**Kick-off: safety claw hose coupling for compressed air**

Hire firms and building contractors join air hoses to tools and valves with claw couplings. Plain ones can shake apart under pressure, and then the hose whips. We want one coupling half that screws onto a pipe, valve or tool, and whose joint cannot open by itself.

**Must fit**
- Another half like itself, and the plain right-closing halves to DIN 3489 already on site: 42 mm between the claws' lips, 63 ± 1 mm over the claws.
- Port: G 3/4 female, ISO 228, with at least 16.5 mm of usable thread.

**Use**
- Air at 16 bar, carrying some oil. -25 to +80 °C, with rain, cement dust and drops onto concrete.
- Push together, twist by no more than 45 degrees to a definite stop, then secure by gloved hand without tools. If securing takes a turning effort, 3 Nm is the limit.
- The user may reach only one side of the joint. That half alone must seal and secure it, whatever state a like partner was left in.
- Vibration, or a hose twisting under pressure, must not undo it.
- Nothing in the path of the pull may yield under pressure and closing force together.
- Clear bore of at least 15 mm throughout.
- No shut-off function: the line is vented before parting.
- Seal changed on site, from the front.

**Limits**
- 520 g at most.
- Behind the claws, no more than 55 mm across, so that it drags over rubble without catching.

**Business**
- 20,000 a year. This is a middle-priced product: buyers will pay for the safety, but they compare it with plain couplings.
- We machine bar, castings and forgings, do sheet and press work, and plate and assemble in house. Regular suppliers cover castings of all kinds, forgings, plastic and rubber mouldings, springs and standard parts.

## Design

## What the joint has to resist

The air acts at most over the seal's outside, 30 mm across: 707 mm² × 1.6 MPa = 1.13 kN. I add 500 N of closing force, so 1.63 kN tries to part the halves. In a two-claw joint this passes through four places, where two lips on each half hook behind two ledges on the other. Each carries about 410 N. Castings never bear evenly, so I also consider 815 N on one ledge and 1,130 N on one lip.

## Keeping the twist from coming back

A cam on each ledge can lie in a notch in the partner's lip. The halves must then come closer before they can twist apart. Something has to resist that travel.

| Choice | Options | Decision |
| --- | --- | --- |
| What holds the cams in | Squeezed rubber alone | Has to give way to a push by hand, so shaking can overcome it |
| | Pin or clip through the claws | Gets lost, or is left out |
| | **Screw that pushes the seal forward** | Squeezes the rubber harder than a push by hand, and its thread keeps it so |
| What turns | Stem threaded straight into the head | The pipe or hose would have to turn |
| | **Separate hollow nut around the stem** | Stem and hose stand still |
| Grip | Wings out to 55 mm | Little more leverage, and they catch on rubble |
| | **Four lobes, about 48 mm across** | 1.8 Nm needs 38 N on each of two opposite lobes |
| Hexagon | 36 mm | About 60 g more, which uses up the mass limit |
| | **32 mm** | Lighter, with a narrow sealing face |

The nut screws into the back of the head. Its nose pushes on a slip washer and a collar on the stem, and the collar carries the seal. Air touches only seal, stem and socket. A pull on the line goes from the collar through the washer to the nut's nose, through the thread and into the claws. The circlip behind the nut only draws the stem back.

## Claws, cams and a definite stop

The slot behind each lip is 6.5 mm wide and the ledge is 3 mm thick, so the heads' faces stand 3.5 mm apart when loaded. The cam is 1.5 mm high and lies in a notch 1.8 mm deep. The heads must close by 1.5 mm before it comes out, against the squeezed seals. With seal grooves 2.5 mm deep the stems' collars would stay 1.8 mm apart, and only rubber and air pressure would hold the cams in. The grooves are therefore 2.9 mm deep, which leaves 2 × (3.4 − 2.9) = 1.0 mm between the collars: they meet while the cams still lie 0.5 mm deep.

The claws enter between the partner's claw and ledge, and lock after about 35 degrees. A lug 3.5 mm high behind each notch meets the end of the partner's ledge. It still catches the cam by 1.5 mm when the faces are pushed together. The ledges' leading corners are cut back about 1.4 mm, to draw in a half that starts off centre.

At a ledge's root, the lip bears over about 6.5 mm with a lever of 2.5 mm: 410 × 2.5 / (6.5 × 3² / 6) = 105 MPa. With 815 N it is 210 MPa. A full 3 Nm, at a friction of 0.1 in a freshly greased thread and 0.05 at the nose, gives 3,000 / 2.75 = 1,090 N. Two ledges bearing alone then take (1,130 + 1,090) / 2 = 1,110 N each and see 285 MPa. Ductile iron of a 400 MPa grade would yield at about 250 MPa, so the head is of EN-GJS-500-7, which yields at about 320 MPa. The claw's web beside the slot is about 5 mm thick and 18 mm wide. With 1,130 N on one lip it sees about 85 MPa in bending and tension.

## One nut must close the whole gap

Each seal lies 0.7 mm behind its head's face when the nut is backed off, out of the way while the heads twist. If the partner is backed off too, one nut must cover 3.5 mm between faces, 2 × 0.7 mm to the seals and 1.2 mm to squeeze both by 15%. That is 6.1 mm, and the stroke is 6.5 mm. At 6.1 mm the stem reaches 0.8 mm into the partner's bore, and at full stroke it would reach 1.2 mm, so its collar has a 1.4 mm chamfer.

The thread is M32 × 1.5. A 1.5 mm pitch closes the 6.1 mm in about four turns, where 1 mm would need six. Its lead angle is 0.9 degrees, so it locks itself. At least 7.5 mm of thread stays engaged at full stroke. With a friction of 0.15 in the thread and 0.05 at the nose, the two together take about 3.65 N mm per newton, so 500 N needs about 1.8 Nm.

A twisting hose should slip at the nose and not turn the nut. At a friction of 0.1 a greased nose on the bare collar would slip at 1.44 N mm per newton, and the thread undoes at 1.55. That margin is thin, and lasts only while the nose stays greased. A steel slip washer lined with PTFE, 1 mm thick, therefore lies between nose and collar. At a friction of 0.05 it slips at 0.72. Solid PTFE would creep under 1,630 N / 99 mm² = 16 MPa.

## A seal to be fitted by thumb

The seal is 4 mm high, with a foot 30 mm across that snaps under the 29 mm mouth of its groove. It needs no glue. A force of 500 N over its 21 to 28.5 mm face gives 1.7 MPa, just above the air's 1.6 MPa. Pressure also pushes the rubber against the groove's outer wall. NBR stands the oil, which EPDM would not.

## Why stem and socket are two pieces

The nut's bore is 27 mm. The 33.7 mm collar cannot pass it from the front, nor the hexagon from behind. I therefore split the line behind the nut. The stem's tail has the port's own G 3/4 thread, so one thread runs right through the socket, and 19 mm of it stays free for the pipe. The 17 mm bore leaves a 3.35 mm wall at the stem's thread relief.

## Keeping grit off the thread

A ring pressed on the nut reaches over the head's skirt. It overlaps by 1 mm with the nut backed off, and stops 0.7 mm short of the head's body at full stroke.

## Materials and processes at 20,000 a year

| Piece | Material | Process | What it asks of the shape |
| --- | --- | --- | --- |
| Claw head | Ductile iron EN-GJS-500-7, zinc plated | Sand cast with one core, turned in two chuckings | Parting through axis and claws; draft; rounded edges; stock on the face so that the ledges fill |
| Stem | Free-cutting steel 11SMnPb30, zinc plated | Turned; flats milled; seal groove turned and undercut in a second chucking | Groove 4 mm wide for the undercutting tool; thread relief |
| Slip washer | Steel strip lined with PTFE, zinc plated | Blanked from bought strip | Burr on the steel side; bore clear of the stem's corner |
| Face seal | NBR, 75 Shore A | Compression moulded | Parting at the foot's rim |
| Locking nut | Brass CW617N, bare | Hot forged, then turned | Draft and round roots at the lobes |
| Guard ring | Steel S355, zinc plated | Turned and parted from tube | Lead-in chamfer for pressing |
| Socket | Free-cutting steel 11SMnPb30, zinc plated | Sawn from hexagon bar, turned from both ends | One thread right through |
| Circlip | Spring steel | Bought, DIN 471 27 × 1.2 | Square groove, 25.6 × 1.3 mm |

Forging the head would leave the slots behind the lips to be machined, while the core forms slots, notches and rough bore together. Brass in the nut will not rust fast to the head. Threads to be plated are cut with 0.08 mm of room.

## Order of assembly

1. Press the guard ring on the nut.
2. Grease the nut's thread, and screw it into the head from behind.
3. Lay the slip washer on the nut's nose from the front, lined side to the nut, and push the stem through.
4. Fit the circlip.
5. Hold the stem by its 24 mm flats with a thin fork, and screw on the socket with anaerobic sealant.
6. Thumb in the seal.

## Check against the brief

- **Claws 42 mm and 63 mm:** met; the crowns are turned to 63 mm. Fit and sealing on DIN 3489 halves: to be tested.
- **Port:** met, 19 mm of free thread.
- **Twist and stop:** twist met, about 35 degrees of the 45 allowed; the stop's strength is open, see below.
- **3 Nm by hand:** about 1.8 Nm calculated; to be tested with real rubber.
- **Closing from one side:** missed. At nominal sizes it works if a like partner is backed off, 6.1 mm needed of 6.5 mm, with only 0.4 mm left for casting scatter. The scatter of slots and ledges has still to be added up with the foundry, and the stroke lengthened if it comes to more. It fails if the partner's nut was left more than about 3.4 mm in: its seal then stands too far out for the cams to pass, and it must be backed off first. A shorter stroke is no cure, as a backed-off partner needs 6.1 mm. Question to the buyer: may the user have to back off the partner's nut before joining? If not, a seal that gives way while the heads twist, and is locked afterwards, has to be worked out.
- **Vibration and hose twist:** to be tested. With both seals squeezed by 15% the collars meet after 1.0 mm, before the cams' 1.5 mm. At about 9% the gap is 2 × (3.65 − 2.9) = 1.5 mm, so with a nut turned in less than that, only rubber and air pressure hold the cams in. The tests must show that a gloved hand surely squeezes the seals further. A blow that drives them together can nip the seals, as each groove holds about 1,070 mm³ and its seal has 1,245 mm³. The seal must be slimmed or its undercut enlarged, to find room for those 175 mm³. The slip washer must be tested dry against a freshly greased thread.
- **No yielding:** not shown yet. At the design load the worst ledge sees 210 MPa against 320, and at a full 3 Nm two ledges bearing alone see 285 MPa. But a ledge only 2.8 mm thick after turning would see 285 × (3 / 2.8)² = 327 MPa. The least finished thickness must be settled, and the ledges thickened if need be, before the proof test. This iron is less tough than a 400 MPa grade, so it must pass the drops at -25 °C.
- **Tight at 16 bar, -25 to +80 °C, drops, rain, cement dust:** to be tested.
- **Bore:** met, 17 mm.
- **Seal change from the front:** drawn so, but the 4.5 mm wide foot must squeeze through a 4 mm wide mouth; to be tried by hand, in and out.
- **Mass:** met, about 460 g (stem 156, socket 102, head 95, nut 87, the rest 19).
- **Width behind the claws:** met, about 48 mm.
- **Cost:** not costed; needs working out at 20,000 a year and comparing with plain couplings.

Three weak spots stay open. Two halves that are both backed off rattle with 3.5 mm of end play, and do not click until a nut is turned in: the buyer must say whether that is warning enough. The lead-in leaves each stop lug only about 1.2 mm of ledge to meet: its strength in a hard twist has to be calculated, and the lead-in cut down if it falls short. The 32 mm hexagon leaves a port sealing face only 2.6 mm wide, for which suitable sealing rings have to be named.

Still missing from the model that follows:

- A partner left screwed in: release waits for the buyer's answer.
- Room in each groove for the whole seal: 175 mm³ still to be found.

design.py (build123d, millimetres) builds the pieces and their assembly, and ends with product, the parts list, where each made piece names the folder of its shop programs. Its other words: bodies: what moves as one, the first standing still; joins: how the copies of a body hold; joints: a tree, each at 0 in the pose drawn; flexible: thin and springy; stops: copies that meet at the end of a range; order: each copy with the way it comes from, and how far; show: about six seconds of the product at work; stands: false if it is held, hung or bolted down; mounted: what a wall, door or bench holds; yearly: how many are made in a year; spec: the ratings, loads, sizes and flows of such a product.

FILE: design.py
"""Safety claw coupling, DIN 3238 type: 42 mm claw spacing, DN 17, G 3/4 female, 16 bar.

Each piece is built about its own Z axis, with its front face (toward the claws) at z = 0.
"""
import math

from build123d import *


# Threads
PIPE_D, PIPE_PITCH = 26.44, 1.814  # G 3/4, ISO 228: the port and the stem's tail
LOCK_D, LOCK_PITCH = 32, 1.5  # M32 x 1.5 between nut and head
RELIEF_W = 3  # thread reliefs
THREAD_PLAY = 0.08  # male threads are cut so much under size and female ones over, for zinc and grease
# One nut alone closes the joint on a like half that is backed right off: 3.5 between the faces,
# 2 x 0.7 to the seals, 1.2 to squeeze both by 15%, and the rest for the castings' scatter
STROKE = 6.5
EDGE = 0.3  # broken edges

# Claw head: spacing and width are those of DIN 3238 and DIN 3489; slots, ledges and cams lock on a like half
# The face is cast with stock and turned, so that the thin ledges fill
CLAW_SPACING, OVER_CLAWS, CLAW_W = 42, 63, 18
CLAW_CENTRE, CLAW_EDGE_R = (18.5, -0.4), 1.5
# Elliptic sections of a claw's back: distance from the parting, half height, half length
CLAW_SECTIONS = [(0, 12.3, 12.1), (CLAW_W / 4, 11.7, 12), (CLAW_W / 2, 9.8, 11.8)]
CROWN_D, CROWN_H, CROWN_TAPER = 4, 2.5, 58  # pad on each claw's back
SLOT_W, SLOT_D, SLOT_R = 6.5, 49, 1
BODY_D, BODY_L = 39.5, 11.8
SKIRT_D = 37.5
GUIDE_D = 34
LEDGE_D, LEDGE_T = 47, 3
LEAD_IN = 1.5  # on each ledge's leading corner: draws a partner that starts off centre into the slot
CAM_R, CAM_H, STOP_AT = 2.2, 1.5, 12.3  # safety cam and low stop on each ledge's back
NOTCH_R, NOTCH_D = 2.5, LEDGE_D + 1  # takes the partner's cam
# A lug behind each notch meets the end of the partner's ledge and ends the twist, even with the faces pushed together
LUG_H, LUG_TOP, LUG_FOOT = 3.5, 1.5, 5
PAD_D, PAD_H, PAD_AT = 3.4, 0.4, (-21.3, 5.2)  # round pad on one claw's side
CAST_R, DRAFT = 0.7, 1.5
TWIST = 35  # from pushed together until the partner's cams lie in the notches

SEAL_D, SEAL_BORE, SEAL_H, SEAL_R = 28.5, 21, 4, 0.5
FOOT_D, FOOT_H = 30, 1.4  # snaps under the lip of the stem's groove
SEAL_BACK = 0.7  # behind the head's face, with the nut backed off

# Locking nut
NUT_BORE = 27
SLEEVE_L, SEAT_L, GRIP_L = 17, 3, 6
SLEEVE_RELIEF_D, SLEEVE_CHAMFER = 29.8, 1.1
GRIP_D, OVER_LOBES, LOBES = 42, 48, 4
LOBE_R, LOBE_ROOT_R, LOBE_SLOPE = 4.5, 3.5, 30
GRIP_DRAFT = 1.5  # for the forging die
NUT_L = SLEEVE_L + SEAT_L + GRIP_L

# Guard ring
RING_D, RING_BORE, RING_L = GRIP_D, 39.5, 10.5
RING_LINE_AT, RING_LINE_R, RING_LINE_DEPTH = 4.3, 0.5, 0.1  # fine turned line
SEAT_D = RING_BORE + 0.05  # press fit on a fine straight knurl

# Circlip DIN 471 27 x 1.2 and its groove
CLIP_T, CLIP_B, CLIP_LUG, CLIP_LUG_W, CLIP_HOLE, CLIP_GAP = 1.2, 3.1, 4.6, 4, 2, 4.2
CLIP_GROOVE_D, CLIP_GROOVE_W, CLIP_LAND = 25.6, 1.3, 2.1

SOCKET_AF, SOCKET_D, SOCKET_L = 32, 35.3, 34.5
SOCKET_FACE_D, SOCKET_CHAMFER_L, MOUTH_D = 31.9, 2, 27.6
PORT_MOUTH_D = 26.7  # as ISO 1179-1, which leaves the sealing face as wide as the hexagon allows

# Slip washer, lined with PTFE toward the nut's nose; its bore clears the corner behind the stem's collar
WASHER_D, WASHER_BORE, WASHER_T = GUIDE_D - 0.5, NUT_BORE + 0.5, 1

# Stem
BORE = 17
COLLAR_D, COLLAR_L = GUIDE_D - 0.3, 6.7
COLLAR_CHAMFER = 1.4  # leads the collar into the partner's bore
GROOVE_D, GROOVE_DEPTH = SEAL_D + 0.5, 2.9  # so deep that two collars meet before the cams can come out, once both seals are squeezed by over 9%
UNDERCUT_D, UNDERCUT_W = FOOT_D + 1.2, 1.5  # holds the seal's foot, and leaves the rubber room to bulge
SHANK_D, SHANK_END = NUT_BORE - 0.1, 44.5
FLATS_AF, FLATS_W = 24, 7  # a thin fork holds these while the socket is fitted
TAIL_L, TAIL_RELIEF_D, TAIL_CHAMFER = 15, 23.7, 1.3
CLIP_AT = COLLAR_L + WASHER_T + NUT_L + 0.1
FLATS_AT = CLIP_AT + CLIP_GROOVE_W + CLIP_LAND
TAIL_RELIEF_AT = SHANK_END + (SHANK_D - TAIL_RELIEF_D) / 2  # after a cone that seats in the socket's mouth
STEM_L = SHANK_END + TAIL_L

# Places along the axis, from the head's face
STEM_X = SEAL_BACK + SEAL_H - GROOVE_DEPTH
NUT_X = STEM_X + COLLAR_L + WASHER_T
HEAD_L = NUT_X + SLEEVE_L - STROKE  # the skirt's end is the nut's forward stop
RING_X = NUT_X + SLEEVE_L + SEAT_L - RING_L
SOCKET_X = STEM_X + SHANK_END - (MOUTH_D - SHANK_D) / 2
AXIS_Z = OVER_CLAWS / 2
NUT_TURN, STEM_TURN, SOCKET_TURN = 54, 54, 101  # about the axis, from the lower claw


def corners(sketch, *points):
    """The vertices of a sketch that lie at the given points."""
    return [sketch.vertices().sort_by_distance(p)[0] for p in points]


def edges_at(part, d):
    """The edges of a part that lie on the cylinder of diameter d."""
    return part.edges().filter_by(lambda e: all(abs(math.hypot((e @ t).X, (e @ t).Y) - d / 2) < 0.001 for t in (0, 0.5, 1)))


def make_lug():
    """The stop on a claw's lip: square toward the notch, and sloping away behind."""
    top = LUG_H - SLOT_W
    with BuildPart() as lug:
        with BuildSketch(Plane.YZ) as section:
            Polygon((NOTCH_R, -SLOT_W), (NOTCH_R + LUG_FOOT, -SLOT_W), (NOTCH_R + LUG_TOP, top), (NOTCH_R, top), align=None)
            fillet(corners(section, (NOTCH_R + LUG_TOP, top)), CAST_R)
        extrude(amount=SLOT_D / 2 + 1)
    return lug.part


def make_claw_room():
    """What the claws leave free for the partner's body, ledges and cams, up to the stop lugs."""
    lug = make_lug()
    with BuildPart() as room:
        with BuildSketch(Plane.XZ) as section:
            Rectangle(SLOT_D / 2, SLOT_W, align=(Align.MIN, Align.MAX))
            fillet(corners(section, (SLOT_D / 2, -SLOT_W), (SLOT_D / 2, 0)), SLOT_R)
        revolve(axis=Axis.Z)
        with Locations((0, 0, -SLOT_W + CAM_R - CAM_H)):
            Cylinder(NOTCH_R, NOTCH_D, rotation=(0, 90, 0))
        with PolarLocations(0, 2):
            add(lug, mode=Mode.SUBTRACT)
        Cylinder(CLAW_SPACING / 2, 2 * SLOT_W, align=(Align.CENTER, Align.CENTER, Align.MAX))
    return room.part


def make_claw():
    """One claw's crowned back, before its slot is taken out."""
    with BuildPart() as claw:
        for y, height, length in [(-y, *rest) for y, *rest in CLAW_SECTIONS[:0:-1]] + CLAW_SECTIONS:
            with BuildSketch(Plane.XZ.offset(y)), Locations(CLAW_CENTRE):
                Ellipse(length, height, rotation=90)
        loft()
        fillet(claw.faces().filter_by(Plane.XZ).edges(), CLAW_EDGE_R)
        with BuildSketch(Plane.YZ.offset(OVER_CLAWS / 2)), Locations((0, CLAW_CENTRE[1])):
            Circle(CROWN_D / 2)
        extrude(amount=-CROWN_H, taper=-CROWN_TAPER)
    return claw.part


def make_ledge():
    """A quarter ledge with the safety cam at its free end and the stop further on, drafted from the parting."""
    reach, cam_z = LEDGE_D / 2 + 1, LEDGE_T + CAM_H - CAM_R
    with BuildPart() as ledge:
        with BuildSketch(Plane.XZ):
            Polygon((-CAM_R, -1), (reach, -1), (reach, LEDGE_T), (0, LEDGE_T), (-CAM_R, cam_z), align=None)
            with Locations((0, cam_z), (STOP_AT, cam_z)):
                Circle(CAM_R)
        extrude(amount=reach)
        draft(ledge.faces().filter_by(Plane.XZ, reverse=True), Plane.XZ.offset(LEDGE_D / 2), DRAFT)
        with BuildSketch(Plane.XZ) as rim:
            Rectangle(LEDGE_D / 2, BODY_L, align=Align.MIN)
            fillet(corners(rim, (LEDGE_D / 2, 0)), CAST_R)
        revolve(axis=Axis.Z, mode=Mode.INTERSECT)
        # Lead-in
        with BuildSketch():
            Polygon((0, -LEDGE_D / 2 - 0.1), (-2 * CAM_R, 2 * LEAD_IN - LEDGE_D / 2), (-2 * CAM_R, -LEDGE_D / 2 - 0.1), align=None)
        extrude(amount=BODY_L, mode=Mode.SUBTRACT)
    return ledge.part


def make_head_body():
    """Body, claws and ledges as cast, without skirt and bore."""
    claw, room, ledge = make_claw(), make_claw_room(), make_ledge()
    with BuildPart() as body:
        Cylinder(BODY_D / 2, BODY_L, align=(Align.CENTER, Align.CENTER, Align.MIN))
        fillet(body.edges().sort_by(Axis.Z)[0], CAST_R)
        with PolarLocations(0, 2):
            add(claw)
            add(ledge)
        add(room, mode=Mode.SUBTRACT)
        # Rounded tips, and fillets at the roots of claws and ledges
        fillet(edges_at(body, CLAW_SPACING).filter_by_position(Axis.Z, -BODY_L - SLOT_W, -SLOT_W - NOTCH_R), CAST_R)
        fillet(edges_at(body, BODY_D).filter_by_position(Axis.Z, 1.1 * CAST_R, BODY_L, (False, False)), CAST_R)
        with BuildSketch(Plane.XZ.offset(CLAW_W / 2)), Locations(PAD_AT):
            Circle(PAD_D / 2)
        extrude(amount=PAD_H, taper=30)
    return body.part


def make_claw_head():
    body = make_head_body()
    with BuildPart() as head:
        add(body)
        split(bisect_by=Plane.XY.offset(BODY_L), keep=Keep.BOTTOM)
        with BuildSketch(Plane.XY.offset(BODY_L)):
            Circle(SKIRT_D / 2)
        extrude(amount=HEAD_L - BODY_L)
        chamfer(head.edges().sort_by(Axis.Z)[-1], EDGE)
        Cylinder(OVER_CLAWS / 2, 3 * HEAD_L, mode=Mode.INTERSECT)  # the crown pads are turned
        # Guide bore for the stem's collar, the shoulder that keeps it captive, and the thread
        with BuildSketch(Plane.XZ):
            Polygon((0, -EDGE), (GUIDE_D / 2 + 2 * EDGE, -EDGE), (GUIDE_D / 2, EDGE), (GUIDE_D / 2, NUT_X), (LOCK_D / 2, NUT_X),
                    (LOCK_D / 2, HEAD_L), (0, HEAD_L), align=None)
        revolve(axis=Axis.Z, mode=Mode.SUBTRACT)
    return head.part


def make_stem():
    with BuildPart() as stem:
        with BuildSketch(Plane.XZ) as section:
            Polygon(
                (BORE / 2, 0), (COLLAR_D / 2, 0), (COLLAR_D / 2, COLLAR_L), (SHANK_D / 2, COLLAR_L), (SHANK_D / 2, SHANK_END),
                (TAIL_RELIEF_D / 2, TAIL_RELIEF_AT), (TAIL_RELIEF_D / 2, TAIL_RELIEF_AT + RELIEF_W - (PIPE_D - TAIL_RELIEF_D) / 2),
                (PIPE_D / 2, TAIL_RELIEF_AT + RELIEF_W), (PIPE_D / 2, STEM_L), (BORE / 2, STEM_L), align=None)
            # Seal groove, undercut behind a lip
            with Locations((SEAL_BORE / 2, 0)):
                Rectangle((GROOVE_D - SEAL_BORE) / 2, GROOVE_DEPTH, align=Align.MIN, mode=Mode.SUBTRACT)
            with Locations((SEAL_BORE / 2, GROOVE_DEPTH)):
                Rectangle((UNDERCUT_D - SEAL_BORE) / 2, UNDERCUT_W, align=(Align.MIN, Align.MAX), mode=Mode.SUBTRACT)
            chamfer(corners(section, (BORE / 2, 0), (SEAL_BORE / 2, 0), (GROOVE_D / 2, 0), (BORE / 2, STEM_L)), EDGE)
            chamfer(corners(section, (COLLAR_D / 2, 0)), COLLAR_CHAMFER)
            chamfer(corners(section, (PIPE_D / 2, STEM_L)), TAIL_CHAMFER)
            with Locations((CLIP_GROOVE_D / 2, CLIP_AT)):
                Rectangle(COLLAR_D, CLIP_GROOVE_W, align=Align.MIN, mode=Mode.SUBTRACT)
        revolve(axis=Axis.Z)
        # Two spanner flats
        with BuildSketch(Plane.XY.offset(FLATS_AT)), PolarLocations(FLATS_AF / 2, 2):
            Rectangle(SHANK_D, SHANK_D, align=(Align.MIN, Align.CENTER))
        extrude(amount=FLATS_W, mode=Mode.SUBTRACT)
    return stem.part


def make_slip_washer():
    with BuildPart() as washer:
        with BuildSketch():
            Circle(WASHER_D / 2)
            Circle(WASHER_BORE / 2, mode=Mode.SUBTRACT)
        extrude(amount=WASHER_T)
    return washer.part


def make_face_seal():
    with BuildPart() as seal:
        with BuildSketch(Plane.XZ) as section:
            Polygon((SEAL_BORE / 2, 0), (SEAL_D / 2, 0), (SEAL_D / 2, SEAL_H - FOOT_H), (FOOT_D / 2, SEAL_H - FOOT_H),
                    (FOOT_D / 2, SEAL_H), (SEAL_BORE / 2, SEAL_H), align=None)
            fillet(corners(section, (SEAL_BORE / 2, 0), (SEAL_D / 2, 0), (FOOT_D / 2, SEAL_H), (SEAL_BORE / 2, SEAL_H)), SEAL_R)
        revolve(axis=Axis.Z)
    return seal.part


def make_grip(stock=0):
    """The lobed outline of the nut, drafted from its back over its whole length."""
    with BuildPart() as grip:
        with BuildSketch(Plane.XY.offset(-stock)) as outline:
            Circle(GRIP_D / 2)
            with PolarLocations(OVER_LOBES / 2 - LOBE_R, LOBES):
                Circle(LOBE_R)
            fillet([v for v in outline.vertices() if 1 < abs(v.X) and 1 < abs(v.Y)], LOBE_ROOT_R)
        extrude(amount=NUT_L + 2 * stock)
        draft(grip.faces().filter_by(Plane.XY, reverse=True), Plane.XY.offset(NUT_L), -GRIP_DRAFT)
    return grip.part


def make_locking_nut():
    grip_at = SLEEVE_L + SEAT_L
    rim = OVER_LOBES / 2 + 0.5
    slope = (rim - GRIP_D / 2) * math.tan(math.radians(LOBE_SLOPE))
    grip = make_grip()
    with BuildPart() as nut:
        with BuildSketch(Plane.XZ) as section:
            Polygon(
                (NUT_BORE / 2, 0), (LOCK_D / 2, 0), (LOCK_D / 2, SLEEVE_L - RELIEF_W), (SLEEVE_RELIEF_D / 2, SLEEVE_L - RELIEF_W + SLEEVE_CHAMFER),
                (SLEEVE_RELIEF_D / 2, SLEEVE_L), (SEAT_D / 2, SLEEVE_L), (SEAT_D / 2, grip_at), (GRIP_D / 2, grip_at),
                (rim, grip_at + slope), (rim, NUT_L), (NUT_BORE / 2, NUT_L), align=None)
            chamfer(corners(section, (LOCK_D / 2, 0)), SLEEVE_CHAMFER)
            chamfer(corners(section, (NUT_BORE / 2, 0), (NUT_BORE / 2, NUT_L), (SEAT_D / 2, SLEEVE_L)), EDGE)
        revolve(axis=Axis.Z)
        add(grip, mode=Mode.INTERSECT)
    return nut.part


def make_guard_ring():
    with BuildPart() as ring:
        with BuildSketch(Plane.XZ) as section:
            with Locations((RING_BORE / 2, 0)):
                Rectangle((RING_D - RING_BORE) / 2, RING_L, align=Align.MIN)
            chamfer(corners(section, (RING_D / 2, 0), (RING_D / 2, RING_L), (RING_BORE / 2, RING_L)), EDGE)
            with Locations((RING_D / 2 + RING_LINE_R - RING_LINE_DEPTH, RING_LINE_AT)):
                Circle(RING_LINE_R, mode=Mode.SUBTRACT)
        revolve(axis=Axis.Z)
    return ring.part


def make_socket():
    mouth, port = (MOUTH_D - PIPE_D) / 2, (PORT_MOUTH_D - PIPE_D) / 2
    with BuildPart() as socket:
        with BuildSketch(Plane.XZ):
            Polygon(
                (MOUTH_D / 2, 0), (SOCKET_FACE_D / 2, 0), (SOCKET_D / 2, SOCKET_CHAMFER_L), (SOCKET_D / 2, SOCKET_L - SOCKET_CHAMFER_L),
                (SOCKET_FACE_D / 2, SOCKET_L), (PORT_MOUTH_D / 2, SOCKET_L), (PIPE_D / 2, SOCKET_L - port), (PIPE_D / 2, mouth), align=None)
        revolve(axis=Axis.Z)
        with BuildSketch():
            RegularPolygon(SOCKET_AF / 2, 6, major_radius=False)
        extrude(amount=SOCKET_L, mode=Mode.INTERSECT)
    return socket.part


def make_circlip():
    inner = CLIP_GROOVE_D / 2
    across = (CLIP_GAP + CLIP_LUG_W) / 2
    down = math.sqrt((inner + CLIP_LUG - CLIP_HOLE) ** 2 - across**2)
    with BuildPart() as clip:
        with BuildSketch() as flat:
            with Locations((0, 0.2 * CLIP_B)):
                Circle(inner + 0.8 * CLIP_B)  # off centre: the ring thins toward its lugs
            with Locations((-across, -0.6 * inner), (across, -0.6 * inner)):
                Rectangle(CLIP_LUG_W, inner + CLIP_LUG, align=(Align.CENTER, Align.MAX))
            Circle(inner + CLIP_LUG, mode=Mode.INTERSECT)
            Circle(inner, mode=Mode.SUBTRACT)
            Rectangle(CLIP_GAP, inner + 2 * CLIP_LUG, align=(Align.CENTER, Align.MAX), mode=Mode.SUBTRACT)
            fillet(flat.vertices(), 0.15 * CLIP_B)
            with Locations((-across, -down), (across, -down)):
                Circle(CLIP_HOLE / 2, mode=Mode.SUBTRACT)
        extrude(amount=CLIP_T)
    return clip.part


def on_axis(x, turn=0):
    return Pos(x, 0, AXIS_Z) * Rot(0, 90, 0) * Rot(0, 0, turn)


if __name__ == "__main__":
    assembly = Compound(children=[
        on_axis(0) * make_claw_head(),  # Claw head-1
        on_axis(SEAL_BACK) * make_face_seal(),  # Face seal-1
        on_axis(STEM_X, STEM_TURN) * make_stem(),  # Stem-1
        on_axis(STEM_X + COLLAR_L) * make_slip_washer(),  # Slip washer-1
        on_axis(NUT_X, NUT_TURN) * make_locking_nut(),  # Locking nut-1
        on_axis(RING_X) * make_guard_ring(),  # Guard ring-1
        on_axis(STEM_X + CLIP_AT, 180) * make_circlip(),  # Circlip-1
        on_axis(SOCKET_X, SOCKET_TURN) * make_socket(),  # Socket-1
    ])


def thread(male, d, pitch, start, end):
    return {"male": male, "d": d, "pitch": pitch, "from": [0, 0, start], "to": [0, 0, end]}


LOCK_ANGLE = 360 * STROKE / LOCK_PITCH
ZINC = "#c9b78f zinc steel"  # yellow passivated

product = {
    "name": "Safety claw coupling, G 3/4 female, DN 17",
    "yearly": 20000,
    "pieces": {
        "Claw head": {"folder": "claw_head", "material": "ductile iron EN-GJS-500-7", "finish": ZINC, "threads": [thread(False, LOCK_D, LOCK_PITCH, NUT_X, HEAD_L)]},
        "Face seal": {"folder": "face_seal", "material": "rubber NBR", "finish": "black rubber"},
        "Stem": {"folder": "stem", "material": "free-cutting steel 11SMnPb30", "finish": ZINC, "threads": [thread(True, PIPE_D, PIPE_PITCH, TAIL_RELIEF_AT + RELIEF_W, STEM_L)]},
        "Slip washer": {"folder": "slip_washer", "material": "structural steel, PTFE lined", "finish": "zinc steel"},
        "Locking nut": {"folder": "locking_nut", "material": "brass CW617N", "finish": "brass", "threads": [thread(True, LOCK_D, LOCK_PITCH, 0, SLEEVE_L - RELIEF_W)]},
        "Guard ring": {"folder": "guard_ring", "material": "structural steel S355", "finish": ZINC},
        "Socket": {"folder": "socket", "material": "free-cutting steel 11SMnPb30", "finish": ZINC, "threads": [thread(False, PIPE_D, PIPE_PITCH, 0, SOCKET_L)]},
        "Circlip": {"bought": "shaft circlip DIN 471 27 x 1.2, groove 25.6 x 1.3, zinc flake coated", "material": "spring steel", "finish": "zinc steel", "grams": 2.1, "flexible": True},
    },
    "bodies": {
        "stem": ["Stem-1", "Slip washer-1", "Face seal-1", "Circlip-1", "Socket-1"],
        "nut": ["Locking nut-1", "Guard ring-1"],
        "head": ["Claw head-1"],
    },
    "joins": [
        ["Guard ring-1", "Locking nut-1", "press"],  # on the knurl, up to the grip
        ["Face seal-1", "Stem-1", "snap"],  # its foot lies 0.5 under the groove's lip
        ["Socket-1", "Stem-1", "glue"],  # anaerobic sealant in the thread
    ],
    "joints": [
        # Nut and head turn freely on the stem, until the seal presses on a partner; the nut's nose runs on the
        # lined slip washer, so a twisted hose should slip there before it turns the greased thread
        {"name": "swivel", "type": "hinge", "on": "stem", "moves": "nut", "at": [NUT_X + NUT_L / 2, 0, AXIS_Z], "axis": [-1, 0, 0]},
        # The thread locks itself; with a partner the squeezed seals end the travel before the forward stop
        {"name": "lock", "type": "screw", "on": "nut", "moves": "head", "at": [(NUT_X + HEAD_L) / 2, 0, AXIS_Z], "axis": [1, 0, 0],
         "pitch": LOCK_PITCH, "range": [0, LOCK_ANGLE]},
    ],
    "stops": [
        {"joint": "lock", "at": 0, "between": ["Claw head-1", "Slip washer-1"]},
        {"joint": "lock", "at": LOCK_ANGLE, "between": ["Claw head-1", "Locking nut-1"]},
    ],
    "order": [
        {"put": ["Claw head-1"]},
        {"group": "nut", "steps": [{"put": ["Locking nut-1"]}, {"put": ["Guard ring-1"], "from": [-1, 0, 0], "travel": 25}]},
        {"put": ["@nut"], "from": [1, 0, 0], "travel": 15},
        {"put": ["Slip washer-1"], "from": [-1, 0, 0], "travel": 25},
        {"put": ["Stem-1"], "from": [-1, 0, 0], "travel": 80},
        {"put": ["Circlip-1"], "from": [1, 0, 0], "travel": 30},
        {"put": ["Socket-1"], "from": [1, 0, 0], "travel": 20},
        {"put": ["Face seal-1"], "from": [-1, 0, 0], "travel": 22},
    ],
    "show": [
        {"move": {"swivel": TWIST}, "seconds": 0.8},
        {"move": {"swivel": TWIST + LOCK_ANGLE, "lock": LOCK_ANGLE}, "seconds": 2.6},
        {"move": {"swivel": TWIST, "lock": 0}, "seconds": 2},
        {"move": {"swivel": 0}, "seconds": 0.6},
    ],
    "stands": False,
    "mounted": ["Socket-1"],  # screwed on a pipe, valve or tool
    "spec": {
        "size": [93, None, OVER_CLAWS],
        "mates": [["Socket-1", "G3/4 port", [SOCKET_X + SOCKET_L, 0, AXIS_Z], [1, 0, 0]]],
        "flows": [{"of": "air", "bar": 16, "in": [SOCKET_X + SOCKET_L - 2, 0, AXIS_Z], "out": [STEM_X + 1, 0, AXIS_Z], "bore": BORE}],
        "loads": [
            {"in": "Stem-1", "bar": 16},
            {"joint": "lock", "newton_metres": 3},
            # 16 bar on the seal's outer diameter, 1130 N, and 500 N from the nut: two lips and two ledges share it;
            # here one lip takes all the pressure, and one ledge twice its share
            {"on": "Claw head-1", "newtons": 1130, "way": [-1, 0, 0], "at": [-SLOT_W, 0, AXIS_Z + CLAW_SPACING / 2 + 1]},
            {"on": "Claw head-1", "newtons": 815, "way": [-1, 0, 0], "at": [LEDGE_T, -CLAW_SPACING / 2, AXIS_Z - CLAW_W / 3]},
        ],
    },
}
